**Background**

Makers of 1U servers cool their boards with a row of small fans across the chassis, called the fan wall. The boards are packed so tightly that a single 40 mm fan cannot push enough air through. They need a dual-rotor cooling fan: two rotors in line in one 40 mm square unit. It runs day and night and is swapped, not repaired. The maker builds small motors and fans.

**Goals**

- Carry off 90 W of heat with an air temperature rise of 15 K, against 100 Pa.
- Run for 40,000 hours in air of up to 50 °C.
- Survive a jammed rotor without overheating, and start again unaided once it is free.
- Come out of the fan wall by hand, straight up, without tools.
- Works cost of 5 US dollars or less.

**Constraints**

- Volume: 300,000 a year.
- Fan wall: standard 40 mm fan face at both ends, 40 mm square, with four holes on a 32 mm square. These take the server's rubber pins, or M3 screws with nuts behind the flange.
- The bay is 65 mm long in the direction of the air, including the bend of the leads. Along the body, the leads must stay inside the 40 mm square.
- Mass: 100 g or less, because the fan hangs on rubber pins.
- Supply: 12 V DC, 15 W or less when running, 2 A or less when starting.
- Server header: six 0.5 mm square pins at 2.0 mm pitch, with supply, ground and a speed signal (two pulses a turn) for each rotor.
- Plastics to UL 94 V-0, except small fasteners, connectors and labels.
- The tooling budget covers five new moulds. The assembly line has no screwdriving station.

---

**What the air asks for**

Carrying 90 W at 15 K takes 90 / (1.2 × 1005 × 15) = 5.0 l/s, against 100 Pa. If the two rotors share the work, each adds about 50 Pa. At 12,300 rpm (1,288 rad/s) a tip radius of 18.3 mm moves at 23.6 m/s. Its dynamic pressure is 0.5 × 1.2 × 23.6² = 334 Pa, so each rotor has to turn about a seventh of that into pressure.

The mechanical loads are small. Half of 12 W at 1,288 rad/s is a torque of 4.7 mN·m. Even 300 Pa over the whole rotor disc gives only 0.3 N of thrust. Continuous running, balance and a stiff motor mount matter more.

**Which way the second rotor turns**

At mid-blade, 15 mm out, the blade moves at 19 m/s. Adding 50 Pa leaves a swirl of 50 / (1.2 × 19) = 2.2 m/s. A second rotor turning the same way meets the air at about 17 m/s; one turning the other way meets it at about 21 m/s and also straightens it. The rotors therefore turn against each other.

The inlet rotor has seven blades and the outlet rotor five. With no common factor, only one pair of blades passes at a time.

**One frame, used twice**

A single 56 mm housing would save a joint. But both motors face the same way, so the outlet rotor would be shut in between two sets of struts: no moulding core could leave that space and no rotor could enter it. Two 28 mm frames solve this, and both come from one mould. Four bought push rivets join the middle flanges, since the line cannot drive screws. Their 4.5 mm heads pass along the waist of the frame.

Die-cast aluminium would be stiffer. Each frame holds about 8 cm³, so two would add about 18 g to an 85 g fan and break the 100 g limit. PBT-GF30 V0 is a fire-rated grade and keeps the mass down.

**Holding a motor on three struts**

The motor stands on the base like a post, so the struts resist its rocking. They are 2 mm wide at the foot and 5.8 mm deep. At 3 mm deep they would have about a seventh of the bending stiffness. They run on behind the base as ribs to the socket of the bearing tube. The rocking frequency is estimated at 400 Hz warm, against a running speed of about 205 Hz, and is still to be tested.

**A motor inside the hub**

The magnet turns outside the stator. This puts the air gap at a radius of about 9 mm inside a 24.4 mm hub; a magnet inside the windings would work at a much shorter lever.

The cost aim decides two things here. The magnet is bonded ferrite, not neodymium, and the winding is single-phase, with one Hall latch and one bridge. A single-phase motor can stop at a dead point, so the air gap narrows from 0.8 to 0.3 mm across each tooth and the rotor parks off it.

Each core is 20 sheets of 0.5 mm electrical steel, 10 mm high. The inlet core is the same pack turned over and wound in the other sense, so one die serves both directions. A notch in the bore shows which way up it lies. Four identical PA6 V0 insulators come from one mould.

The drive, whose parts are not drawn, limits each motor to 0.7 A. Without a Hall signal it cuts off after 0.5 s and tries again 3 s later. The winding then averages 0.7² × 4.8 × 0.5 / 3.5 = 0.34 W.

**Bearings that run for years**

Sleeve bearings are cheaper, but 40,000 hours in 50 °C air would rest on a film of oil in a 2 mm bore. Each rotor gets two shielded ball bearings, 2 × 5 × 2.5 mm, 14.1 mm apart between centres in a turned brass tube. They are bonded with 0.02 mm of play, because a press fit would use up their internal clearance.

A spring of 0.3 mm wire is squeezed from 4.6 to 3.1 mm. At about 1.3 N/mm that gives 2 N, several times the air thrust, so the bearings run without play. A nylon lock washer in the shaft's groove holds the spring and keeps the rotor in.

**Rotor pieces and balance**

A deep-drawn steel yoke, 0.5 mm thick, carries the flux and the magnet. A brass boss centres it on the 2 mm hardened shaft. The impeller is moulded over the yoke and grips it through three holes. Neighbouring blades stop 6° short of overlapping, so a plain two-part mould opens along the axis.

Putty balances the rotor in two planes: twelve pockets in the crown, and a groove beside the magnet.

**Getting the leads out**

One strut stands 3.6 mm aside and leaves a lane for three 1.1 mm leads. They lie behind a barbed hook, which keeps them in the lane. Each flange has a 3.6 mm notch with a 1.0 mm entry, so a lead has to be pushed in and stays there. The inlet leads run along the waist, inside the 40 mm square.

**Order of assembly**

1. Mould each frame round its bearing tube.
2. Fit insulators and pins to the core, wind it, and solder on the board and leads.
3. Bond the bearings in the tube, then the stator on it. The lowest strut enters a notch in the board and sets the angle.
4. Press and stake the boss in the yoke, press in the shaft, mould the impeller, glue in the magnet and balance.
5. Insert the rotor. From the base side add spring, seat washer and lock washer, then close the tube with the round label.
6. Stack the units, push in the rivets, route the leads, fit the plug and barcode label, and test.

**Check against the brief**

- Cooling: to be tested. The estimates are 300 Pa shut off and 10 l/s free. A straight line between them gives about 150 Pa at 5.0 l/s, but an axial fan's curve can sag there. In 50 °C air the need is 5.5 l/s and the line gives about 120 Pa.
- 40,000 hours at 50 °C: to be tested; grease life is the question.
- Jammed rotor and restart: to be tested.
- Removal by hand: not shown. The fan has no latch, and its sides have flats to grip, but finger room and the pull of the rubber pins are to be tried in the fan wall.
- Fan face: met but for the nuts, 40 mm square with 3.5 mm holes on a 32 mm square. An M3 nut clears the waist by only 0.03 mm, less than moulding scatter, so the fit of the nuts is to be tested. If they bind, the waist must be cut deeper there.
- Bay length: met as drawn, 56 mm of body and about 6 mm for the bend of the leads, 62 of 65 mm.
- Leads in the square: missed. Their ends are drawn turning back beside the outlet frame to the plug, and must be rerouted once the buyer gives the header's place.
- Mass: met, 85 g against 100 g.
- Power: rated at 12 W running; starting is limited to 2 × 0.7 = 1.4 A. Both to be confirmed by test.
- Header: met for pitch and poles; the speed signal is to be tested.
- V-0 plastics: V-0 grades for frames, impellers and insulators, whose UL listings must cover walls down to 0.47 mm, at the insulators' pin holes; the lead insulation and the magnet's rubber binder are to be tested.
- Moulds and line: met, with four moulds of five and no screws.
- Volume: not shown; cavities and cycle times must be worked out for 600,000 frames a year.
- Cost: not costed; quotes are needed before release. The shared frame, insulator and core die, the ferrite magnet and the single-phase winding serve it.

Some weak spots stay open. Mould draft opens the tip gap from 0.45 mm at the trailing edges to 0.6 mm at the leading edges, which costs some pressure. Under a hard knock the spring closes solid with only about 0.15 mm left between the outlet hub and the next unit's label. The tolerances must be added up, and the hub shortened if they exceed that. PA6 softens easily, so the pins must be soldered quickly, in a time still to be set by trial.

design.py (build123d, millimetres) builds the pieces and their assembly, and ends with product, the parts list, where each made piece names the folder of its shop programs. Its other words: bodies: what moves as one, the first standing still; joins: how the copies of a body hold; joints: a tree, each at 0 in the pose drawn; flexible: thin and springy; springs: their two ends; cables: drawn only; order: each copy with the way it comes from, and how far; show: about six seconds of the product at work; set: formed after fitting; part_of: the larger machine; yearly: how many are made in a year; spec: the ratings, loads, sizes and flows of such a product; tools: tool points with their payload.

FILE: design.py
"""Dual-rotor server fan, 40 x 40 x 56, 12 V 1.0 A: two units in series, whose rotors turn against each other."""
from math import cos, hypot, radians, sin, tan

from build123d import *

# In a unit, z runs from the outlet face to the inlet, x points up and y to the side of the leads.
DRAFT = 0.6
SLOPE = tan(radians(DRAFT))
GLUE, PRESS = 0.02, 0.02  # play of a bonded seat and grip of a pressed one, on the diameter

# Frame
SIDE, HOLE_PITCH, HOLE_D = 40, 32, 3.5  # fan 40 mounting face
DEPTH, FLANGE, CORNER_R = 28, 4, 4
WAIST_R, FLAT_W, FLAT_SINK = 20.3, 16.6, 0.1
DUCT_R, MOUTH_R, FLARE = 18.7, 19.8, 3
MOUTH_SIDE = 38.3  # leaves a rim of 0.8 that fills
BASE_D, BASE_T = 24.5, 1.4
NUT_FLAT_R, NUT_FLAT_L = 19.85, 2.6  # behind each hole the waist gives way to an M3 nut
STRUT_W, STRUT_ROOT_W, STRUT_FILLET = 2, 4.8, 0.7
STRUT_ANGLES, LEAD_ANGLE, LEAD_STRUT_OFFSET = (180, 300), 60, 3.6
STRUT_H, STRUT_TAPER, RIB_TOP = 5.8, 4, 4.1  # deep struts run on under the board, which they back, to the socket
NOTCH_W, NOTCH_DEPTH, LIP_T, SLIT_W, SLIT_X = 3.6, 2.4, 1.1, 1, 11.3
HOOK_R, HOOK_W, HOOK_T = 17, 1.8, 1.1
BARB_T, BARB_L, BARB_H = 0.9, 1.2, 1.3  # keeps the leads on their hook
DIMPLE_D, DIMPLE_DEPTH, DIMPLE_R, DIMPLE_ANGLE = 2.2, 0.5, 21.6, 33.5
SOCKET_D, SOCKET_FOOT_D, BASE_INNER_T = 12, 13.6, 2.3  # the base thickens toward the socket of the bearing tube
POCKET_D, POCKET_DEPTH = 5.8, 0.8
GATE_R, GATE_D, GATE_WELL_D, GATE_WELL_DEPTH = 8.5, 1.6, 3.6, 0.4  # the sprue breaks off in a well under the label

# Bearing tube, bearings and shaft
TUBE_D, FOOT_D, TUBE_BORE, TUBE_TOP, TUBE_CHAMFER = 6.6, 7.6, 4.2, 22, 0.2
KEY_D, KEY_W, KEY_Z = 7, 0.7, 2.1
BEARING_BORE, BEARING_D, BEARING_W, INNER_RING_D, BALL_D, BALL_CIRCLE = 2, 5, 2.5, 2.9, 0.8, 3.3  # miniature ball bearing 2 x 5 x 2.5
BEARING_Z = (5.4, TUBE_TOP - BEARING_W)
SEAT_D = BEARING_D + GLUE  # the outer rings are bonded: a press fit would take the play out of so small a bearing
ENTRY_D, RELIEF_D, RELIEF_W = 5.4, 5.3, 0.5  # a wide way in to the lower seat, and an undercut at each shoulder
SHAFT_D, SHAFT_TIP, SHAFT_CHAMFER = BEARING_BORE - 0.01, 0.7, 0.15  # the lower inner ring slides under the spring
POINT_D, POINT_L = 1.4, 0.6  # spreads the lock washer, which is pushed on along the shaft
GROOVE_D, GROOVE_W, GROOVE_Z = 1.6, 0.5, 1.6
LOCK_D, LOCK_T, LOCK_SLIT = 4, 0.4, 0.1
WASHER_D, WASHER_BORE, WASHER_T = 5, 2.2, 0.3  # ISO 7089 M2: seats the spring, and keeps the lock washer from dishing
SPRING_D, SPRING_WIRE, SPRING_COILS, SPRING_FREE = 2.8, 0.3, 3.5, 4.6  # 2 N of preload; under a knock it closes up before the hub meets anything
SPRING_Z = GROOVE_Z + LOCK_T + WASHER_T
SPRING_L = BEARING_Z[0] - SPRING_Z

# Board
BOARD_D, BOARD_T, BOARD_Z = 24, 0.8, 4.2
BOARD_BORE = 8.2
INDEX_R, INDEX_W, INDEX_FILLET, BOARD_GAP = 11, STRUT_W, 0.5, 0.3  # the lowest strut enters a notch, and so sets the stator's angle
PAD_R, PAD_HOLE, PAD_ANGLES = 10.3, 0.7, {"plus": 53, "minus": 65, "tach": 77}

# Stator
STATOR_ANGLE = 60  # its pins stand between the struts
CORE_Z, CORE_BORE, SHEETS, SHEET_T = 8.3, TUBE_D + GLUE, 20, 0.5
CORE_R, RING_R, SHOE_R, TOOTH_W, SLOT_MOUTH = 8.9, 4.5, 7.8, 2.4, 1.8
SHOE_DROP = 0.5  # the gap narrows across each shoe the way the rotor turns, so it parks 4 degrees past dead centre
STUD_D, STUD_H, STUD_R = 1, 0.25, 6  # half-sheared studs, by which the die locks the sheets into a pack
MARK_D, MARK_R, MARK_ANGLE = 1, 3.2, 10  # a notch off the tooth's middle: the winding arbor takes a pack only one way up
CORE_H = SHEETS * SHEET_T
LINER_T, LINER_PLAY, LIP_H, COLLAR_T, POST_W = 0.7, 0.1, 2.6, 0.9, 2.4
PLATE_R, COLLAR_H = CORE_R - 0.1, CORE_Z - BOARD_Z - BOARD_T
COIL_T, WIRE_D, TURNS, OHMS = 1.6, 0.18, 50, 4.8
PIN_D, PIN_L, PIN_CHAMFER, PIN_R, PIN_SEAT, PIN_PRESS, PIN_HOLE = 0.8, 4.5, 0.1, 7.95, 2, 0.04, 1.1
PIN_ANGLES = (180, 270, 0, 90)  # start and end of the winding, and two stays for the board

# Rotor
HUB_D, HUB_Z, HUB_DRAFT = 24.4, 7, 1
HUB_TOP, HUB_NOSE_R = 26.3, 2.2
YOKE_D, YOKE_T, YOKE_R, YOKE_Z, YOKE_TOP = 22, 0.5, 1.5, 8.2, 24.5
PEG_D, PEG_R, PEG_HEAD_D, PEG_HEAD_H, PEGS = 2, 6, 3.2, 0.8, 3
# Putty balances it in two planes: in the crown's pockets, and in the groove between the magnet and the hub's rim
BALANCE_R, BALANCE_DEPTH, BALANCE_RIB, BALANCE_POCKETS, BALANCE_GROOVE_D = (5.5, 9.4), 0.8, 0.9, 12, 22.6
MAGNET_BORE, MAGNET_H, MAGNET_Z = 18.4, 13.5, 6.7  # it reaches out of the yoke to the Hall latch
BOSS_D, BOSS_BORE, BOSS_NOSE_D, BOSS_NOSE = 6, 2, 2.7, 0.6
NECK_HOLE, STAKE_D, STAKE_H = 4, 4.8, 0.4
NECK_D, SHAFT_SEAT_D = NECK_HOLE + PRESS, BOSS_BORE + PRESS
SHAFT_L, SHAFT_SEAT_L = YOKE_TOP + STAKE_H - SHAFT_TIP, 2.8
INLET_BLADES, OUTLET_BLADES = 7, 5
ROOT_R, TIP_R, BLADE_Z, BLADE_H = 11.5, 18.3, 7.5, 16
BLADE_GAP, BLADE_SWEEP, CAMBER = 6, 10, 0.4  # the gap lets the mould part between blades
BLADE_T = (0.9, 1, 1.1, 1.2, 1.25, 1.3, 1.3, 1.15, 0.6)  # an aerofoil, from the thinnest tail that fills to the nose

# Rivets, labels, leads and plug; the labels are blank
RIVET_D, RIVET_BULGE, RIVET_TIP_D, RIVET_TIP_L, RIVET_SLOT, RIVET_PIN_D = 3.4, 4.1, 3, 2.6, 1, 1.8
RIVET_HEAD_D, RIVET_HEAD_H = 4.5, 0.8  # a small head, which passes along the waist
LABEL_D, LABEL_T = 23.5, 0.1
BARCODE_W, BARCODE_L, BARCODE_R, BARCODE_AT = 10, 41, 1.2, (-3.4, 24.6)
LEAD_D, LANES = 1.1, {"plus": 2, "minus": 0.8, "tach": -0.4}  # side by side along the strut
POLES, PLUG_PITCH, PLUG_L, PLUG_W, PLUG_H = 6, 2, 6.9, 13.8, 4.5  # 2.0 mm wire-to-board housing
CONTACT_W, CONTACT_L, CONTACT_X, HEADER_PIN = 1.4, 4.9, 1, 0.5
PLUG_PLACE, POLE_Z = Location((26.5, 3, 0), 25), 1.75
POLE_Y = [(k - (POLES - 1) / 2) * PLUG_PITCH for k in range(POLES)]


def polar(r, angle):
    return r * cos(radians(angle)), r * sin(radians(angle))


def turned(*profile):
    """A solid about z, from its (r, z) outline."""
    with BuildPart() as solid:
        with BuildSketch(Plane.XZ):
            Polygon(*profile, align=None)
        revolve(axis=Axis.Z)
    return solid.part


def ring(outer_d, bore, low, high):
    return turned((bore / 2, low), (outer_d / 2, low), (outer_d / 2, high), (bore / 2, high))


def spoke(angle, width, offset=0, start=0, length=SIDE):
    """A strip that runs outward at an angle, offset toward the top."""
    with BuildSketch() as strip:
        with Locations(Rot(Z=angle) * Pos(start + length / 2, -offset)):
            Rectangle(length, width)
    return strip.sketch


CHANNEL_OFFSET = LEAD_STRUT_OFFSET - STRUT_W / 2 - NOTCH_W / 2  # the leads lie beside their strut


def waist_room():
    """The room between the flanges, with draft toward both sides."""
    middle, edge = FLANGE + SLOPE * HOLE_PITCH / 2, FLANGE - SLOPE * (SIDE - HOLE_PITCH / 2)
    with BuildPart() as room:
        with BuildSketch(Plane.YZ):
            Polygon((-SIDE, edge), (0, middle), (SIDE, edge), (SIDE, DEPTH - edge), (0, DEPTH - middle), (-SIDE, DEPTH - edge), align=None)
        extrude(amount=SIDE, both=True)
    return room.part


def lead_relief():
    """The waist runs on into both flanges behind the lips that keep the leads in."""
    with BuildPart() as relief:
        with BuildSketch(Plane.XY.offset(NOTCH_DEPTH)):
            add(spoke(LEAD_ANGLE, 3 * NOTCH_W, CHANNEL_OFFSET - NOTCH_W, length=SIDE * 0.7))
            with Locations((FLAT_W / 2, 0)):
                Rectangle(SIDE, SIDE, align=Align.MIN, mode=Mode.INTERSECT)
            Circle(WAIST_R, mode=Mode.SUBTRACT)
        extrude(amount=DEPTH - 2 * NOTCH_DEPTH)
    return relief.part


def nut_flats():
    """The room that the waist gives up behind the holes of one flange; it runs out on a slope."""
    with BuildPart() as room:
        for angle in range(45, 360, 90):
            with BuildSketch(Plane.XZ.rotated((0, 0, angle))):
                Polygon((NUT_FLAT_R, 0), (SIDE, 0), (SIDE, DEPTH / 2), (NUT_FLAT_R + 1, FLANGE + 2 * NUT_FLAT_L), (NUT_FLAT_R, FLANGE + NUT_FLAT_L), align=None)
            extrude(amount=FLAT_W / 3, both=True)
    return room.part


def lead_hook():
    return spoke(LEAD_ANGLE, NOTCH_W + BARB_T + 0.2, CHANNEL_OFFSET - BARB_T / 2 + 0.1, HOOK_R - HOOK_W / 2, HOOK_W)


def board_room():
    """The room over the base, into which the struts slope down."""
    return turned((0, BASE_T), (BASE_D / 2 + 0.1, BASE_T), (BASE_D / 2 + 1.2, FLARE), (0, FLARE))


def flare(throat_r):
    """A mouth that opens toward z = 0, as far as the flats allow."""
    with BuildPart() as mouth:
        add(turned((0, 0), (MOUTH_R, 0), (throat_r, FLARE), (0, FLARE)))
        Box(MOUTH_SIDE, MOUTH_SIDE, DEPTH, mode=Mode.INTERSECT)
    return mouth.part


def make_frame():
    middle, flat = Plane.XY.offset(DEPTH / 2), SIDE / 2 - FLAT_SINK
    struts = [*((angle, 0) for angle in STRUT_ANGLES), (LEAD_ANGLE, LEAD_STRUT_OFFSET)]
    inlet_r = DUCT_R + SLOPE * (DEPTH - 2 * FLARE)
    with BuildSketch() as notch:
        add(spoke(LEAD_ANGLE, NOTCH_W, CHANNEL_OFFSET, HOOK_R + HOOK_W / 2))
        Rectangle(SIDE, SIDE - 2 * LIP_T, mode=Mode.INTERSECT)
        with Locations((SLIT_X, SIDE / 2)):
            Rectangle(SLIT_W, 3 * LIP_T)
    with BuildPart() as outlet_mouth:
        add(flare(DUCT_R))
        for angle, offset in struts:
            extrude(spoke(angle, STRUT_ROOT_W, offset), FLARE, mode=Mode.SUBTRACT)
    with BuildPart() as ribs:
        for angle, offset in struts:
            extrude(Pos(Z=FLARE) * spoke(angle, STRUT_W, offset), STRUT_H - FLARE, taper=STRUT_TAPER)
        add(ring(2 * DUCT_R + 1, 0, 0, STRUT_H), mode=Mode.INTERSECT)
        with BuildSketch(Plane.XY.offset(RIB_TOP)):
            Circle(BOARD_D / 2 + BOARD_GAP)
            add(spoke(STRUT_ANGLES[0], 2 * STRUT_W, start=INDEX_R + BOARD_GAP), mode=Mode.SUBTRACT)
        extrude(amount=STRUT_H, mode=Mode.SUBTRACT)
    with BuildPart() as spider:
        with BuildSketch() as windows:
            Circle(DUCT_R)
            Circle(BASE_D / 2, mode=Mode.SUBTRACT)
            add([spoke(angle, STRUT_W, offset) for angle, offset in struts], mode=Mode.SUBTRACT)
            fillet(windows.vertices(), STRUT_FILLET)
        Cylinder(DUCT_R, FLARE, align=(Align.CENTER, Align.CENTER, Align.MIN))
        extrude(amount=FLARE, mode=Mode.SUBTRACT)
        add(board_room(), mode=Mode.SUBTRACT)
        extrude(lead_hook(), HOOK_T)
        extrude(spoke(LEAD_ANGLE, BARB_T, CHANNEL_OFFSET - (NOTCH_W + BARB_T) / 2, HOOK_R - HOOK_W / 2, BARB_L), HOOK_T + BARB_H)
        for angle, offset in struts:
            extrude(spoke(angle, STRUT_W, offset, length=BASE_D / 2 + 2), FLARE)
        add(ribs.part)
        add(turned((0, BASE_T), (PAD_R + 1, BASE_T), (PIN_R + 1, BASE_INNER_T), (SOCKET_FOOT_D / 2, BASE_INNER_T), (SOCKET_D / 2, RIB_TOP), (0, RIB_TOP)))
        add([ring(POCKET_D, 0, 0, POCKET_DEPTH), turned(*tube_outside(), (0, TUBE_TOP), (0, POCKET_DEPTH))], mode=Mode.SUBTRACT)
        with Locations((-GATE_R, 0)):
            add([ring(GATE_WELL_D, GATE_D, 0, GATE_WELL_DEPTH), ring(GATE_D, 0, 0, 0.1)], mode=Mode.SUBTRACT)
    with BuildPart() as waist:
        with BuildSketch():
            Circle(WAIST_R)
            Rectangle(FLAT_W, SIDE)
            Rectangle(SIDE, FLAT_W)
            low = flat * (1 - SLOPE)
            Polygon((flat, 0), (low, flat), (-low, flat), (-flat, 0), (-low, -flat), (low, -flat), align=None, mode=Mode.INTERSECT)
        extrude(amount=DEPTH)
        add([nut_flats() & waist_room(), nut_flats().mirror(middle) & waist_room()], mode=Mode.SUBTRACT)
    with BuildPart() as frame:
        # Flanges
        with BuildSketch(Plane.XY.offset(FLANGE + 0.2)):
            RectangleRounded(SIDE, SIDE, CORNER_R)
        extrude(amount=-FLANGE - 0.2, taper=DRAFT)
        with GridLocations(HOLE_PITCH, HOLE_PITCH, 2, 2):
            Hole(HOLE_D / 2)
        extrude(notch.sketch, NOTCH_DEPTH, mode=Mode.SUBTRACT)
        mirror(about=middle)
        add([waist_room(), lead_relief()], mode=Mode.SUBTRACT)
        # Round waist with four flats
        add(waist.part)
        # Duct
        add(turned((0, 0), (DUCT_R, 0), (DUCT_R, FLARE), (inlet_r, DEPTH - FLARE), (0, DEPTH - FLARE)), mode=Mode.SUBTRACT)
        add([outlet_mouth.part, flare(inlet_r).mirror(middle)], mode=Mode.SUBTRACT)
        # Base and struts, the way out for the leads, and the dimples
        add(spider.part)
        extrude(notch.sketch, NOTCH_DEPTH, mode=Mode.SUBTRACT)
        with PolarLocations(DIMPLE_R, 4, DIMPLE_ANGLE):
            Cylinder(DIMPLE_D / 2, 2 * DIMPLE_DEPTH, mode=Mode.SUBTRACT)
    return frame.part


def tube_outside():
    """From the knurled foot, with its groove for the moulding, over the core's shoulder to the top."""
    foot, r, c = FOOT_D / 2, TUBE_D / 2, TUBE_CHAMFER
    return [(foot, POCKET_DEPTH), (foot, KEY_Z), (KEY_D / 2, KEY_Z), (KEY_D / 2, KEY_Z + KEY_W), (foot, KEY_Z + KEY_W),
            (foot, CORE_Z), (r, CORE_Z), (r, TUBE_TOP - c), (r - c, TUBE_TOP)]


def make_bearing_tube():
    seat, bore, entry, c = SEAT_D / 2, TUBE_BORE / 2, ENTRY_D / 2, TUBE_CHAMFER
    low, high = BEARING_Z[0] + BEARING_W, BEARING_Z[1]
    with BuildPart() as tube:
        add(turned(*tube_outside(), (seat + c, TUBE_TOP), (seat, TUBE_TOP - c), (seat, high), (bore, high), (bore, low), (seat, low),
                   (seat, BEARING_Z[0]), (entry, BEARING_Z[0] - entry + seat), (entry, POCKET_DEPTH)))
        add([ring(RELIEF_D, 0, low - RELIEF_W, low), ring(RELIEF_D, 0, high, high + RELIEF_W)], mode=Mode.SUBTRACT)
    return tube.part


def ball_track(d):
    return Pos(Z=BEARING_W / 2) * Solid.make_torus(BALL_CIRCLE / 2, d / 2)


def make_outer_ring():
    # Balls and shields are drawn as one with the outer ring
    with BuildPart() as outer:
        add(ring(BEARING_D, TUBE_BORE, 0, BEARING_W))
        chamfer(outer.edges().filter_by(GeomType.CIRCLE).group_by(SortBy.RADIUS)[-1], 0.1)
        add(ring(TUBE_BORE, INNER_RING_D + 0.06, 0.2, BEARING_W - 0.2))  # shields
        add(ball_track(BALL_D))
    return outer.part


def make_inner_ring():
    with BuildPart() as inner:
        add(ring(INNER_RING_D, BEARING_BORE, 0, BEARING_W))
        add(ball_track(BALL_D + 0.02), mode=Mode.SUBTRACT)
    return inner.part


def make_shaft():
    """Its top is pressed into the boss."""
    r, seat, step, c = SHAFT_D / 2, SHAFT_SEAT_D / 2, SHAFT_L - SHAFT_SEAT_L, SHAFT_CHAMFER
    with BuildPart() as shaft:
        add(turned((0, 0), (POINT_D / 2, 0), (r, POINT_L), (r, step), (seat, step), (seat, SHAFT_L - c), (seat - c, SHAFT_L), (0, SHAFT_L)))
        add(ring(SHAFT_D + 1, GROOVE_D, GROOVE_Z - SHAFT_TIP, GROOVE_Z - SHAFT_TIP + GROOVE_W), mode=Mode.SUBTRACT)
    return shaft.part


def make_spring():
    return ring(SPRING_D, SPRING_D - 2 * SPRING_WIRE, 0, SPRING_L)


def make_washer():
    return ring(WASHER_D, WASHER_BORE, 0, WASHER_T)


def make_lock_washer():
    with BuildPart() as washer:
        add(ring(LOCK_D, GROOVE_D, 0, LOCK_T))
        extrude(spoke(0, LOCK_SLIT), LOCK_T, mode=Mode.SUBTRACT)
    return washer.part


def core_outline():
    """Four shoes, each falling away toward one horn."""
    with BuildSketch() as outline:
        with BuildLine():
            for a in range(0, 360, 90):
                ThreePointArc(polar(CORE_R, a - 45), polar(CORE_R - SHOE_DROP / 2, a), polar(CORE_R - SHOE_DROP, a + 45))
                Line(polar(CORE_R - SHOE_DROP, a + 45), polar(CORE_R, a + 45))
        make_face()
    return outline.sketch


def slots(inset=0, mouths=True):
    """The four winding slots of the core, smaller all round by inset."""
    with BuildSketch() as room:
        Circle(SHOE_R - inset)
        Circle(RING_R + inset, mode=Mode.SUBTRACT)
        Rectangle(SIDE, TOOTH_W + 2 * inset, mode=Mode.SUBTRACT)
        Rectangle(TOOTH_W + 2 * inset, SIDE, mode=Mode.SUBTRACT)
        if not inset:
            fillet(room.vertices(), 0.3)
        if mouths:
            add(slot_mouths())
    return room.sketch


def slot_mouths():
    return [spoke(a, SLOT_MOUTH, start=RING_R + 2, length=3) for a in range(45, 360, 90)]


def make_end_lamination():
    """The last sheet of a pack has holes for its neighbour's studs."""
    with BuildPart() as sheet:
        with BuildSketch():
            add(core_outline())
            add(slots(), mode=Mode.SUBTRACT)
            Circle(CORE_BORE / 2, mode=Mode.SUBTRACT)
            with Locations(polar(MARK_R, MARK_ANGLE)):
                Circle(MARK_D / 2, mode=Mode.SUBTRACT)
            with PolarLocations(STUD_R, 4):
                Circle(STUD_D / 2, mode=Mode.SUBTRACT)
        extrude(amount=SHEET_T)
    return sheet.part


def make_lamination():
    with BuildPart() as sheet:
        add(make_end_lamination())
        with PolarLocations(STUD_R, 4):
            add([ring(STUD_D, 0, STUD_H, SHEET_T), ring(STUD_D + PRESS, 0, SHEET_T, SHEET_T + STUD_H)])  # a stud takes the die's size, its pit the punch's
    return sheet.part


def make_insulator():
    """Its plate lies on the core at z = 0, and its liners reach down to the middle of the stack."""
    inset, reach = LINER_PLAY + LINER_T, CORE_H / 2 - 0.25
    collar_r, lip_r = RING_R + inset, SHOE_R - inset
    with BuildPart() as insulator:
        with BuildSketch() as liners:
            add(slots(LINER_PLAY, mouths=False))
            fillet(liners.vertices(), 0.3)
        extrude(amount=-reach, taper=DRAFT)
        add(ring(2 * PLATE_R, 2 * (collar_r - COLLAR_T), 0, LINER_T))
        add(ring(2 * (lip_r + COLLAR_T), 2 * lip_r, 0, LIP_H))
        add(ring(2 * collar_r, 2 * (collar_r - COLLAR_T), 0, COLLAR_H))
        with BuildSketch():
            add([spoke(a, POST_W, start=lip_r + 0.2) for a in range(0, 360, 90)])
            Circle(PLATE_R, mode=Mode.INTERSECT)
        extrude(amount=LIP_H)
        with BuildSketch():
            add(slots(inset, mouths=False))
        extrude(amount=LINER_T, mode=Mode.SUBTRACT)
        with BuildSketch(Plane.XY.offset(-reach)):
            add(slots(inset - SLOPE * reach, mouths=False))
        extrude(amount=reach, taper=DRAFT, mode=Mode.SUBTRACT)
        for mouth in slot_mouths():
            extrude(mouth, CORE_H, both=True, mode=Mode.SUBTRACT)
        with Locations((0, 0, LIP_H)), PolarLocations(PIN_R, 4):
            Hole((PIN_D - PIN_PRESS) / 2, PIN_SEAT)
    return insulator.part


def make_winding():
    """Four coils in series about the middle of the stack, with both ends wrapped round their pins."""
    # Each coil is drawn as a block, and the two units' windings alike, though they are wound in opposite senses
    inset = LINER_PLAY + LINER_T
    wide, high = TOOTH_W + 2 * inset, CORE_H + 2 * LINER_T
    inner_r, outer_r = RING_R + inset + 0.02, SHOE_R - inset - 0.02
    wrap_z = -CORE_H / 2 - (LIP_H + COLLAR_H) / 2
    with BuildPart() as winding:
        for plane in (Plane.YZ, Plane.XZ):
            with BuildSketch(plane):
                RectangleRounded(wide + 2 * COIL_T, high + 2 * COIL_T, COIL_T + 0.3)
                Rectangle(wide, high, mode=Mode.SUBTRACT)
            extrude(amount=CORE_R, both=True)
        add(ring(2 * outer_r, 2 * inner_r, -CORE_H, CORE_H), mode=Mode.INTERSECT)
        with BuildSketch(Plane.XZ.rotated((0, 0, PIN_ANGLES[1]))):  # the wire from coil to coil
            with Locations((inner_r + 2 * WIRE_D, (high + COIL_T) / 2)):
                Circle(WIRE_D / 2)
        revolve(axis=Axis.Z, revolution_arc=270)
        for angle in PIN_ANGLES[:2]:
            with BuildLine() as end:
                FilletPolyline(*[(*polar(r, angle), z) for r, z in ((outer_r - 0.5, -high / 2 - 1), (outer_r - 0.5, wrap_z), (PIN_R - PIN_D / 2 - 0.05, wrap_z))], radius=0.3)
            with BuildSketch(Plane(end.line @ 0, z_dir=end.line % 0)):
                Circle(WIRE_D / 2)
            sweep(path=end.line)
            with Locations(polar(PIN_R, angle)):
                add(ring(PIN_D + 2 * WIRE_D, PIN_D + 2 * GLUE, wrap_z - WIRE_D, wrap_z + WIRE_D))
    return winding.part

def make_terminal_pin():
    with BuildPart() as pin:
        Cylinder(PIN_D / 2, PIN_L, align=(Align.CENTER, Align.CENTER, Align.MAX))
        chamfer(pin.edges().filter_by(GeomType.CIRCLE), PIN_CHAMFER)
    return pin.part


def board_outline():
    with BuildSketch() as outline:
        Circle(BOARD_D / 2)
        add(spoke(STRUT_ANGLES[0], INDEX_W, start=INDEX_R), mode=Mode.SUBTRACT)
        fillet(outline.vertices().sort_by_distance((0, 0, 0))[:2], INDEX_FILLET)
        Circle(BOARD_BORE / 2, mode=Mode.SUBTRACT)
    return outline.sketch


def make_board():
    with BuildPart() as board:
        with BuildSketch():
            add(board_outline())
            with Locations(*[polar(PIN_R, STATOR_ANGLE + a) for a in PIN_ANGLES]):
                Circle(PIN_HOLE / 2, mode=Mode.SUBTRACT)
            with Locations(*[polar(PAD_R, a) for a in PAD_ANGLES.values()]):
                Circle(PAD_HOLE / 2, mode=Mode.SUBTRACT)
        extrude(amount=BOARD_T)
    return board.part


def drum(d, low, high, radius, taper=0):
    """A round body with its upper edge rounded, wider at the bottom by taper."""
    with BuildPart() as body:
        add(turned((0, low), (d / 2 + taper, low), (d / 2, high), (0, high)))
        fillet(body.edges().filter_by(GeomType.CIRCLE).sort_by(Axis.Z)[-1], radius)
    return body.part


def make_yoke():
    with BuildPart() as yoke:
        add(drum(YOKE_D, YOKE_Z, YOKE_TOP, YOKE_R + YOKE_T))
        add(drum(YOKE_D - 2 * YOKE_T, YOKE_Z, YOKE_TOP - YOKE_T, YOKE_R), mode=Mode.SUBTRACT)
        with Locations((0, 0, YOKE_TOP)):
            Hole(NECK_HOLE / 2)
            with PolarLocations(PEG_R, PEGS):
                Hole(PEG_D / 2)
    return yoke.part


TAIL_H = STAKE_H * (STAKE_D ** 2 - BOSS_BORE ** 2) / (NECK_D ** 2 - BOSS_BORE ** 2)  # the boss's neck over the yoke, before it is staked


def make_boss(staked=True):
    """Its nose bears on the upper inner ring; its neck is pressed into the yoke, which it centres, and staked over."""
    bore, neck, seat, top = BOSS_BORE / 2, NECK_D / 2, YOKE_TOP - YOKE_T - TUBE_TOP, YOKE_TOP - TUBE_TOP
    head = [(neck, top), (STAKE_D / 2, top), (STAKE_D / 2, top + STAKE_H), (bore, top + STAKE_H)]
    tail = [(neck, top + TAIL_H), (bore, top + TAIL_H)]
    return turned((bore, 0), (BOSS_NOSE_D / 2, 0), (BOSS_D / 2, BOSS_NOSE), (BOSS_D / 2, seat), (neck, seat), *(head if staked else tail))


def make_magnet():
    return ring(YOKE_D - 2 * YOKE_T - GLUE, MAGNET_BORE, 0, MAGNET_H)


def blade_station(angle, hand):
    """The upright plane from hub to tip in which a blade's section lies, and the span."""
    root, tip = Vector(polar(ROOT_R, hand * angle)), Vector(polar(TIP_R, hand * (angle + BLADE_SWEEP)))
    return Plane(root, tip - root, (tip - root).cross(Vector(0, 0, 1))), (tip - root).length


def camber_line(count):
    """Angle, height and rise a radian of each section: steep at the trailing edge, flat at the leading edge."""
    wrap, places = 360 / count - BLADE_GAP, [k / (len(BLADE_T) - 1) for k in range(len(BLADE_T))]
    return [(wrap * s, BLADE_Z + BLADE_H * (s + CAMBER * s * (1 - s)), BLADE_H * (1 + CAMBER * (1 - 2 * s)) / radians(wrap)) for s in places]


def blade(count, hand):
    with BuildPart() as solid:
        for (angle, z, rise), thick in zip(camber_line(count), BLADE_T):
            plane, span = blade_station(angle, hand)
            root, tip = [thick * hypot(1, rise / r) / 2 for r in (ROOT_R, TIP_R)]
            with BuildSketch(plane):
                Polygon((0, z - root), (span, z - tip), (span, z + tip), (0, z + root), align=None)
        loft()
    return solid.part


def under_blade(count, hand):
    """The room under a blade, which falls away steeply ahead of its leading edge."""
    line = [(angle, z) for angle, z, _ in camber_line(count)]
    with BuildPart() as room:
        for run in (line, [line[-1], (line[-1][0] + BLADE_GAP * 0.8, HUB_Z - 0.5)]):
            for angle, z in run:
                plane, span = blade_station(angle, hand)
                with BuildSketch(plane):
                    Polygon((0, HUB_Z - 1), (span + 3, HUB_Z - 1), (span + 2, z), (0, z), align=None)
            loft()
    return room.part


def make_impeller(count, hand):
    taper = tan(radians(HUB_DRAFT)) * (HUB_TOP - HUB_Z)
    with BuildPart() as land:  # under a blade the hub's draft runs the other way
        add(turned((0, HUB_Z), (HUB_D / 2 + 0.1, HUB_Z), (HUB_D / 2 + 0.1 + taper, HUB_TOP), (0, HUB_TOP)))
        add(under_blade(count, hand), mode=Mode.INTERSECT)
    floor, stop_r, stop_z = YOKE_TOP - YOKE_T, MAGNET_BORE / 2 + 0.1, MAGNET_Z + MAGNET_H
    with BuildPart() as stop:  # a peg's head runs on down the yoke's wall, to seat the magnet
        add(turned((PEG_R, floor), (PEG_R, floor - PEG_HEAD_H), (stop_r - 1, floor - PEG_HEAD_H), (stop_r, floor - PEG_HEAD_H - 1), (stop_r, stop_z), (YOKE_D / 2, stop_z), (YOKE_D / 2, floor)))
        extrude(spoke(0, PEG_HEAD_D - 0.2), floor, mode=Mode.INTERSECT)
        add(drum(YOKE_D - 2 * YOKE_T, YOKE_Z, floor, YOKE_R), mode=Mode.INTERSECT)
        with Locations((PEG_R, 0, floor)):
            add([ring(PEG_D, 0, 0, YOKE_T), ring(PEG_HEAD_D, 0, -PEG_HEAD_H, 0)])
    with BuildPart() as blades:
        with PolarLocations(0, count):
            add(blade(count, hand))
        split(bisect_by=Plane.XY.offset(BLADE_Z - 0.1))  # a land at the trailing edge
    with BuildPart() as impeller:
        add(drum(HUB_D - 2 * taper, HUB_Z, HUB_TOP, HUB_NOSE_R, taper))
        with PolarLocations(0, count):
            add(land.part)
        add(blades.part)
        add([drum(YOKE_D, YOKE_Z, YOKE_TOP, YOKE_R + YOKE_T), ring(STAKE_D, 0, YOKE_TOP, YOKE_TOP + STAKE_H), ring(BALANCE_GROOVE_D, 0, HUB_Z, YOKE_Z)], mode=Mode.SUBTRACT)
        with PolarLocations(0, PEGS):  # the melt runs through the yoke's holes and forms heads inside
            add(stop.part)
        with BuildSketch(Plane.XY.offset(HUB_TOP)):  # the balancing putty is left out
            Circle(BALANCE_R[1])
            Circle(BALANCE_R[0], mode=Mode.SUBTRACT)
            with PolarLocations(sum(BALANCE_R) / 2, BALANCE_POCKETS):
                Rectangle(BALANCE_R[0], BALANCE_RIB, mode=Mode.SUBTRACT)
        extrude(amount=-BALANCE_DEPTH, mode=Mode.SUBTRACT)
    return impeller.part


def make_inlet_impeller():
    return make_impeller(INLET_BLADES, 1)


def make_outlet_impeller():
    return make_impeller(OUTLET_BLADES, -1)


def make_rivet():
    """A push rivet as set: the head bears at z = 0, and the pin holds the legs apart behind both flanges."""
    grip, r, pin = 2 * FLANGE, RIVET_D / 2, RIVET_PIN_D / 2
    tip = -grip - RIVET_TIP_L
    with BuildPart() as rivet:
        add(turned((pin, tip), (RIVET_TIP_D / 2, tip), (RIVET_BULGE / 2, -grip - 0.9), (RIVET_BULGE / 2, -grip - 0.2), (r, -grip + 0.03),
                   (r, 0), (RIVET_HEAD_D / 2, 0), (RIVET_HEAD_D / 2, RIVET_HEAD_H), (pin, RIVET_HEAD_H)))
        with Locations((0, 0, tip)):
            Box(RIVET_HEAD_D, RIVET_SLOT, 2 * grip, mode=Mode.SUBTRACT)
    return rivet.part


def make_rivet_pin():
    with BuildPart() as pin:
        add(ring(RIVET_PIN_D, 0, -2 * FLANGE - RIVET_TIP_L, RIVET_HEAD_H))
        fillet(pin.edges().filter_by(GeomType.CIRCLE).sort_by(Axis.Z)[0], 0.7)
        add(drum(RIVET_HEAD_D, RIVET_HEAD_H, 2 * RIVET_HEAD_H, 0.6))
    return pin.part


def make_round_label():
    return ring(LABEL_D, 0, 0, LABEL_T)


def make_barcode_label():
    # Drawn flat across the middle flanges; it is pressed down on the sunk flats
    with BuildPart() as label:
        with BuildSketch():
            RectangleRounded(BARCODE_W, BARCODE_L, BARCODE_R)
        extrude(amount=LABEL_T)
    return label.part


def make_plug():
    """The leads enter at x = 0, the header's pins at the far end."""
    with BuildPart() as plug:
        Box(PLUG_L, PLUG_W, 2 * POLE_Z, align=(Align.MIN, Align.CENTER, Align.MIN))
        with GridLocations(0, POLES / 2 * PLUG_PITCH, 1, 2):  # polarising ribs
            Box(PLUG_L, 1, PLUG_H, align=(Align.MIN, Align.CENTER, Align.MIN))
        with Locations(*[(0, y, POLE_Z) for y in POLE_Y]):
            for size, depth in ((CONTACT_W, CONTACT_X + CONTACT_L), (HEADER_PIN + 0.3, PLUG_L)):
                Box(depth, size, size, align=(Align.MIN, Align.CENTER, Align.CENTER), mode=Mode.SUBTRACT)
    return plug.part


def make_plug_contact():
    # The crimp on its lead and the lance that keeps it in the plug are left out
    with BuildPart() as contact:
        Box(CONTACT_L, CONTACT_W, CONTACT_W, align=(Align.MIN, Align.CENTER, Align.CENTER))
        with Locations((CONTACT_L, 0, 0)):
            Box(CONTACT_L, HEADER_PIN, HEADER_PIN, mode=Mode.SUBTRACT)
    return contact.part


UNITS = OUTLET, INLET = [Location(Plane((0, y, SIDE / 2), x_dir=(0, 0, 1), z_dir=(0, 1, 0))) for y in (0, DEPTH)]
STATORS = [unit * Rot(Z=STATOR_ANGLE) for unit in UNITS]
TURN_OVER = Rot(X=180)
PACKS = [STATORS[0] * Pos(Z=CORE_Z), STATORS[1] * Pos(Z=CORE_Z + CORE_H) * TURN_OVER]  # the inlet's is turned over, for the other sense

if __name__ == "__main__":
    frame, tube, outer, inner, board = make_frame(), make_bearing_tube(), make_outer_ring(), make_inner_ring(), make_board()
    sheet, end_sheet, insulator, winding, pin = make_lamination(), make_end_lamination(), make_insulator(), make_winding(), make_terminal_pin()
    yoke, boss, magnet, shaft, spring = make_yoke(), make_boss(), make_magnet(), make_shaft(), make_spring()
    washer, lock_washer = make_washer(), make_lock_washer()
    label, rivet, rivet_pin, contact = make_round_label(), make_rivet(), make_rivet_pin(), make_plug_contact()
    corners = [INLET * place * Pos(Z=FLANGE) for place in GridLocations(HOLE_PITCH, HOLE_PITCH, 2, 2)]
    assembly = Compound(children=[
        *[unit * frame for unit in UNITS],  # Frame
        *[unit * tube for unit in UNITS],  # Bearing tube
        *[unit * Pos(Z=z) * outer for unit in UNITS for z in BEARING_Z],  # Bearing outer ring
        *[unit * Pos(Z=z) * inner for unit in UNITS for z in BEARING_Z],  # Bearing inner ring
        *[pack * Pos(Z=k * SHEET_T) * sheet for pack in PACKS for k in range(SHEETS - 1)],  # Lamination
        *[pack * Pos(Z=CORE_H - SHEET_T) * end_sheet for pack in PACKS],  # End lamination
        *[stator * end * insulator for stator in STATORS for end in (Pos(Z=CORE_Z) * TURN_OVER, Pos(Z=CORE_Z + CORE_H))],  # Insulator
        *[stator * Pos(Z=CORE_Z + CORE_H / 2) * winding for stator in STATORS],  # Winding
        *[stator * Pos(*polar(PIN_R, a), CORE_Z - LIP_H + PIN_SEAT) * pin for stator in STATORS for a in PIN_ANGLES],  # Terminal pin
        *[unit * Pos(Z=BOARD_Z) * board for unit in UNITS],  # Board
        *[unit * yoke for unit in UNITS],  # Yoke
        *[unit * Pos(Z=TUBE_TOP) * boss for unit in UNITS],  # Boss
        *[unit * Pos(Z=MAGNET_Z) * magnet for unit in UNITS],  # Magnet
        *[unit * Pos(Z=SHAFT_TIP) * shaft for unit in UNITS],  # Shaft
        *[unit * Pos(Z=SPRING_Z) * spring for unit in UNITS],  # Preload spring
        *[unit * Pos(Z=GROOVE_Z + LOCK_T) * washer for unit in UNITS],  # Spring seat washer
        *[unit * Pos(Z=GROOVE_Z) * lock_washer for unit in UNITS],  # Lock washer
        OUTLET * make_outlet_impeller(),  # Outlet impeller-1
        INLET * make_inlet_impeller(),  # Inlet impeller-1
        *[unit * Pos(Z=-LABEL_T) * label for unit in UNITS],  # Round label
        *[corner * rivet for corner in corners],  # Push rivet
        *[corner * rivet_pin for corner in corners],  # Push rivet pin
        Pos(*BARCODE_AT, SIDE) * make_barcode_label(),  # Barcode label-1
        PLUG_PLACE * make_plug(),  # Plug-1
        *[PLUG_PLACE * Pos(CONTACT_X, y, POLE_Z) * contact for y in POLE_Y],  # Plug contact
    ])


def beside_strut(unit, r, offset, z):
    """A place along the leads' strut, offset toward it."""
    return (unit * Rot(Z=LEAD_ANGLE) * Pos(r, -offset, z)).position


def lead(colour, unit, pad, notches, hanging, pole):
    """From its pad, under the hook and through the notches (r, offset, z on the outlet unit), then down to its pole of the plug."""
    start, lane = unit * Rot(Z=PAD_ANGLES[pad]), LANES[pad]
    points = [(start * Pos(PAD_R, 0, BOARD_Z)).position, (start * Pos(PAD_R + 1, 0, 2.7)).position,
              beside_strut(unit, 14.5, lane, 2.3), beside_strut(unit, HOOK_R, lane, HOOK_T + 0.7),
              *[beside_strut(OUTLET, *place) for place in notches], *map(Vector, hanging),
              *[(PLUG_PLACE * Pos(x, POLE_Y[pole], POLE_Z)).position for x in (-0.5, CONTACT_X)]]
    legs = [(b - a).normalized() for a, b in zip(points, points[1:])]
    ways = [Vector(0, -1, 0), *[(a + b).normalized() for a, b in zip(legs, legs[1:])], legs[-1]]
    return {"d": LEAD_D, "finish": f"{colour} plastic", "through": [["frame", list(p), list(w)] for p, w in zip(points, ways)]}


def copies(piece, unit, each=1):
    return [f"{piece}-{(unit - 1) * each + k + 1}" for k in range(each)]


def rotor_of(n, name):
    return [f"{name} impeller-1", *[f"{piece}-{n}" for piece in ("Yoke", "Boss", "Magnet", "Shaft", "Preload spring", "Spring seat washer", "Lock washer")], *copies("Bearing inner ring", n, 2)]


def pack_of(n):
    return [*copies("Lamination", n, SHEETS - 1), f"End lamination-{n}"]


def joins_of(n, name):
    insulators, pins = copies("Insulator", n, 2), copies("Terminal pin", n, len(PIN_ANGLES))
    return [[f"Frame-{n}", f"Bearing tube-{n}", "overmould"], [f"Round label-{n}", f"Frame-{n}", "glue"],
            *[[outer, f"Bearing tube-{n}", "glue"] for outer in copies("Bearing outer ring", n, 2)],
            *[[a, b, "press"] for a, b in zip(pack_of(n), pack_of(n)[1:])], *[[sheet, f"Bearing tube-{n}", "glue"] for sheet in pack_of(n)],
            *[[f"Winding-{n}", insulator, "tie"] for insulator in insulators],
            *[[pin, insulators[0], "press"] for pin in pins], *[[pin, f"Board-{n}", "solder"] for pin in pins],
            *[[f"Winding-{n}", pin, "solder"] for pin in pins[:2]],
            [f"Boss-{n}", f"Yoke-{n}", "press"], [f"Boss-{n}", f"Yoke-{n}", "stake"], [f"Shaft-{n}", f"Boss-{n}", "press"], [f"Magnet-{n}", f"Yoke-{n}", "glue"],
            [f"{name} impeller-1", f"Yoke-{n}", "overmould"], [f"Lock washer-{n}", f"Shaft-{n}", "snap"]]


def put(*names, side=1, travel=30):
    """A step along the axis, from the inlet side or (side=-1) the outlet side."""
    return {"put": list(names), "from": [0, side, 0], "travel": travel}


def steps_of(n, name):
    # Frame and impeller are listed as put on, but are moulded round the tube and the yoke
    insulators, outer, inner = [copies(piece, n, 2) for piece in ("Insulator", "Bearing outer ring", "Bearing inner ring")]
    first, *sheets = pack_of(n)[::-1]
    return [{"group": f"pack {n}", "steps": [{"put": [first]}, *[put(sheet, side=-1 if n == 1 else 1) for sheet in sheets]]},  # stacked in the die
            {"group": f"stator {n}", "steps": [
                {"put": [f"@pack {n}"]}, put(insulators[0], side=-1), put(insulators[1]),
                put(*copies("Terminal pin", n, len(PIN_ANGLES)), side=-1), {"put": [f"Winding-{n}"], "in_place": "wound"}, put(f"Board-{n}", side=-1)]},
            {"group": f"rotor {n}", "steps": [
                {"put": [f"Yoke-{n}"]}, put(f"Boss-{n}", side=-1), put(f"Shaft-{n}", side=-1), put(f"{name} impeller-1"), put(f"Magnet-{n}", side=-1)]},
            {"group": f"unit {n}", "steps": [
                {"put": [f"Bearing tube-{n}"]}, put(f"Frame-{n}", side=-1), put(outer[0], inner[0], side=-1), put(outer[1], inner[1]),
                put(f"@stator {n}"), put(f"@rotor {n}"), put(f"Preload spring-{n}", side=-1),
                put(f"Spring seat washer-{n}", side=-1), put(f"Lock washer-{n}", side=-1), put(f"Round label-{n}", side=-1)]}]


BEARING = "ball bearing 2 x 5 x 2.5 ZZ"
RIVET = "nylon push rivet 3.5, grip 8"
PLUG = "plug, 6 crimp contacts at 2.0 mm pitch, 2 A"
product = {
    "name": "Dual-rotor server fan 40 x 56 12 V 12 W 22 CFM 300 Pa",
    "yearly": 300000,
    "part_of": "1U server",
    "pieces": {
        "Frame": {"folder": "frame", "material": "PBT-GF30 V0", "finish": "#3c3c42 plastic"},
        "Inlet impeller": {"folder": "inlet_impeller", "material": "PBT-GF30 V0", "finish": "black plastic"},
        "Outlet impeller": {"folder": "outlet_impeller", "material": "PBT-GF30 V0", "finish": "black plastic"},
        "Bearing tube": {"folder": "bearing_tube", "material": "brass C360", "finish": "brass"},
        "Lamination": {"folder": "lamination", "material": "electrical steel M400-50A", "finish": "steel"},
        "End lamination": {"folder": "end_lamination", "material": "electrical steel M400-50A", "finish": "steel"},
        "Insulator": {"folder": "insulator", "material": "PA6 V0", "finish": "black plastic"},
        "Terminal pin": {"folder": "terminal_pin", "material": "brass C260", "finish": "tin"},
        "Board": {"folder": "board", "material": "FR4", "finish": "green"},
        "Yoke": {"folder": "yoke", "material": "steel DC01", "finish": "zinc steel"},
        "Boss": {"folder": "boss", "material": "brass C260", "finish": "brass", "set": True},
        "Shaft": {"folder": "shaft", "material": "stainless steel 420", "finish": "stainless steel"},
        "Preload spring": {"folder": "preload_spring", "material": "stainless steel 304", "finish": "stainless steel"},
        "Round label": {"folder": "round_label", "material": "PET", "finish": "#c4cbe4 plastic", "flexible": True},
        "Barcode label": {"folder": "barcode_label", "material": "PET", "finish": "white plastic", "flexible": True},
        # Only the wire is bought: it is wound in place, and its tension is the "tie" that holds the insulators
        "Winding": {"bought": f"enamelled copper wire {WIRE_D}, 4 x {TURNS} turns, {OHMS} ohm", "material": "copper", "finish": "copper", "grams": 1.6},
        "Magnet": {"bought": "rubber-bonded ferrite ring magnet 21 x 18.4 x 13.5, 4 poles", "material": "ferrite", "finish": "dark grey", "grams": 4},
        "Bearing outer ring": {"bought": BEARING, "material": "bearing steel", "finish": "steel", "grams": 0.15},
        "Bearing inner ring": {"bought": BEARING, "material": "bearing steel", "finish": "steel", "grams": 0.05},
        "Spring seat washer": {"bought": "ISO7089 M2"},
        "Lock washer": {"bought": "slit lock washer for fan shafts 1.6 x 4 x 0.4", "material": "PA6", "finish": "black plastic", "grams": 0.005, "flexible": True},
        "Push rivet": {"bought": RIVET, "material": "PA6", "finish": "black plastic", "grams": 0.07, "flexible": True},
        "Push rivet pin": {"bought": RIVET, "material": "PA6", "finish": "black plastic", "grams": 0.04},
        "Plug": {"bought": PLUG, "material": "PA6", "finish": "white plastic", "grams": 0.3},
        "Plug contact": {"bought": PLUG, "material": "phosphor bronze", "finish": "tin", "grams": 0.04},
    },
    "bodies": {"frame": [], "outlet rotor": rotor_of(1, "Outlet"), "inlet rotor": rotor_of(2, "Inlet")},
    "joins": [*joins_of(1, "Outlet"), *joins_of(2, "Inlet"), *[["Barcode label-1", f"Frame-{n}", "glue"] for n in (1, 2)],
              *[[f"Push rivet-{k}", "Frame-1", "snap"] for k in range(1, 5)], *[[f"Push rivet pin-{k}", f"Push rivet-{k}", "press"] for k in range(1, 5)]],
    "joints": [{"name": f"{end} spin", "type": "hinge", "on": "frame", "moves": f"{end} rotor", "at": list(unit.position), "axis": [0, 1, 0]}
               for end, unit in (("outlet", OUTLET), ("inlet", INLET))],
    "springs": [{"copy": f"Preload spring-{n}", "from": [body, list((unit * Pos(Z=SPRING_Z)).position)], "to": [body, list((unit * Pos(Z=BEARING_Z[0])).position)]}
                for n, body, unit in ((1, "outlet rotor", OUTLET), (2, "inlet rotor", INLET))],
    "cables": [
        lead("white", OUTLET, "tach", [(18.7, -0.3, 1.4), (18.4, -0.1, -0.3)], [(13.9, -2.4, 25.7), (13.4, -4.6, 18), (14, -5.3, 10), (18.5, -5.5, 3.8), (23.5, -4.2, 1.9)], 0),
        lead("grey", OUTLET, "minus", [(18.5, 0.8, 1.8), (19.6, 0.7, 0)], [(15.8, -2.7, 26.9), (14.6, -4, 18), (14.9, -4.4, 10), (18.9, -4.3, 3.9), (23.2, -2.7, 1.9)], 1),
        lead("orange", OUTLET, "plus", [(18.6, 2, 1.5), (19.4, 1.8, -0.6)], [(16.8, -3.2, 28.5), (15.7, -3.2, 19), (15.1, -3.1, 10.5), (19, -3.1, 3.6), (23, -1.2, 1.9)], 2),
        lead("black", INLET, "minus", [(18.5, 0.9, 29.6), (21.5, 0.4, 29.4), (21.7, 1, 27.8), (21.9, 0.9, 24), (21.7, -1, 14), (21.1, 0.2, 3), (20.8, 0.2, 0.2)],
             [(17.5, -1, 26.5), (16.6, -1, 19), (15.9, -1.6, 11), (19.3, -1.8, 2.8), (22.6, 0.3, 1.6)], 3),
        lead("yellow", INLET, "tach", [(18.4, -0.3, 29.7), (19.2, -0.2, 28.9), (20.7, -0.4, 28.4), (20.8, 0.7, 25.2), (20.9, 2.8, 14), (20.8, 1.9, 3), (20.8, 1.6, -0.3)],
             [(17.9, -2.2, 27.5), (16.7, -2.3, 20), (17.4, -2.3, 11), (20.4, -1.6, 3.9), (22.6, 2, 2.5)], 4),
        lead("red", INLET, "plus", [(18.7, 2, 29.8), (20.6, 1.8, 29.7), (22.1, 2, 28.2), (22.2, 2, 23.9), (21.9, 1.1, 14), (22, 1.7, 3), (22, 1.8, 0)],
             [(19.2, -2.4, 29), (18.3, -2.2, 20), (18.7, -2, 11.5), (21, -0.5, 4.9), (22.2, 4, 3)], 5),
    ],
    # A rivet and its pin are listed as going in together; the pin is pushed home last, and spreads the legs
    "order": [*steps_of(1, "Outlet"), *steps_of(2, "Inlet"), {"put": ["@unit 1"]}, put("@unit 2"),
              *[{"put": [f"Push rivet-{k + 1}", f"Push rivet pin-{k + 1}"], "path": [[0, 12, 0], [x, 0, z]]}
                for k, (z, x) in enumerate(((-10, -10), (-10, 10), (10, -10), (10, 10)))],
              {"put": ["Plug-1", *copies("Plug contact", 1, POLES)], "from": [1, 0, 0], "travel": 20}, {"put": ["Barcode label-1"], "from": [0, 0, 1], "travel": 10}],
    "show": [{"move": {"inlet spin": 1800, "outlet spin": -1440}, "seconds": 6, "steady": True}],

    # It drops into slots of the server's fan wall on rubber pins in its end holes; these belong to the server
    "spec": {"volts": 12, "watts": 12, "grams": 85, "mates": [["Frame-1", "fan 40"], ["Frame-2", "fan 40"]],
             "swap": {"pull": [0, 0, 1], "grip": "Frame-1", "tools": False}, "air": {"in": [0, 1, 0], "watts": 90, "rise": 15},
             "flows": [{"of": "air", "in": [-15.5, 2 * DEPTH - 1, SIDE / 2], "out": [-15.5, 1, SIDE / 2]}]},
}
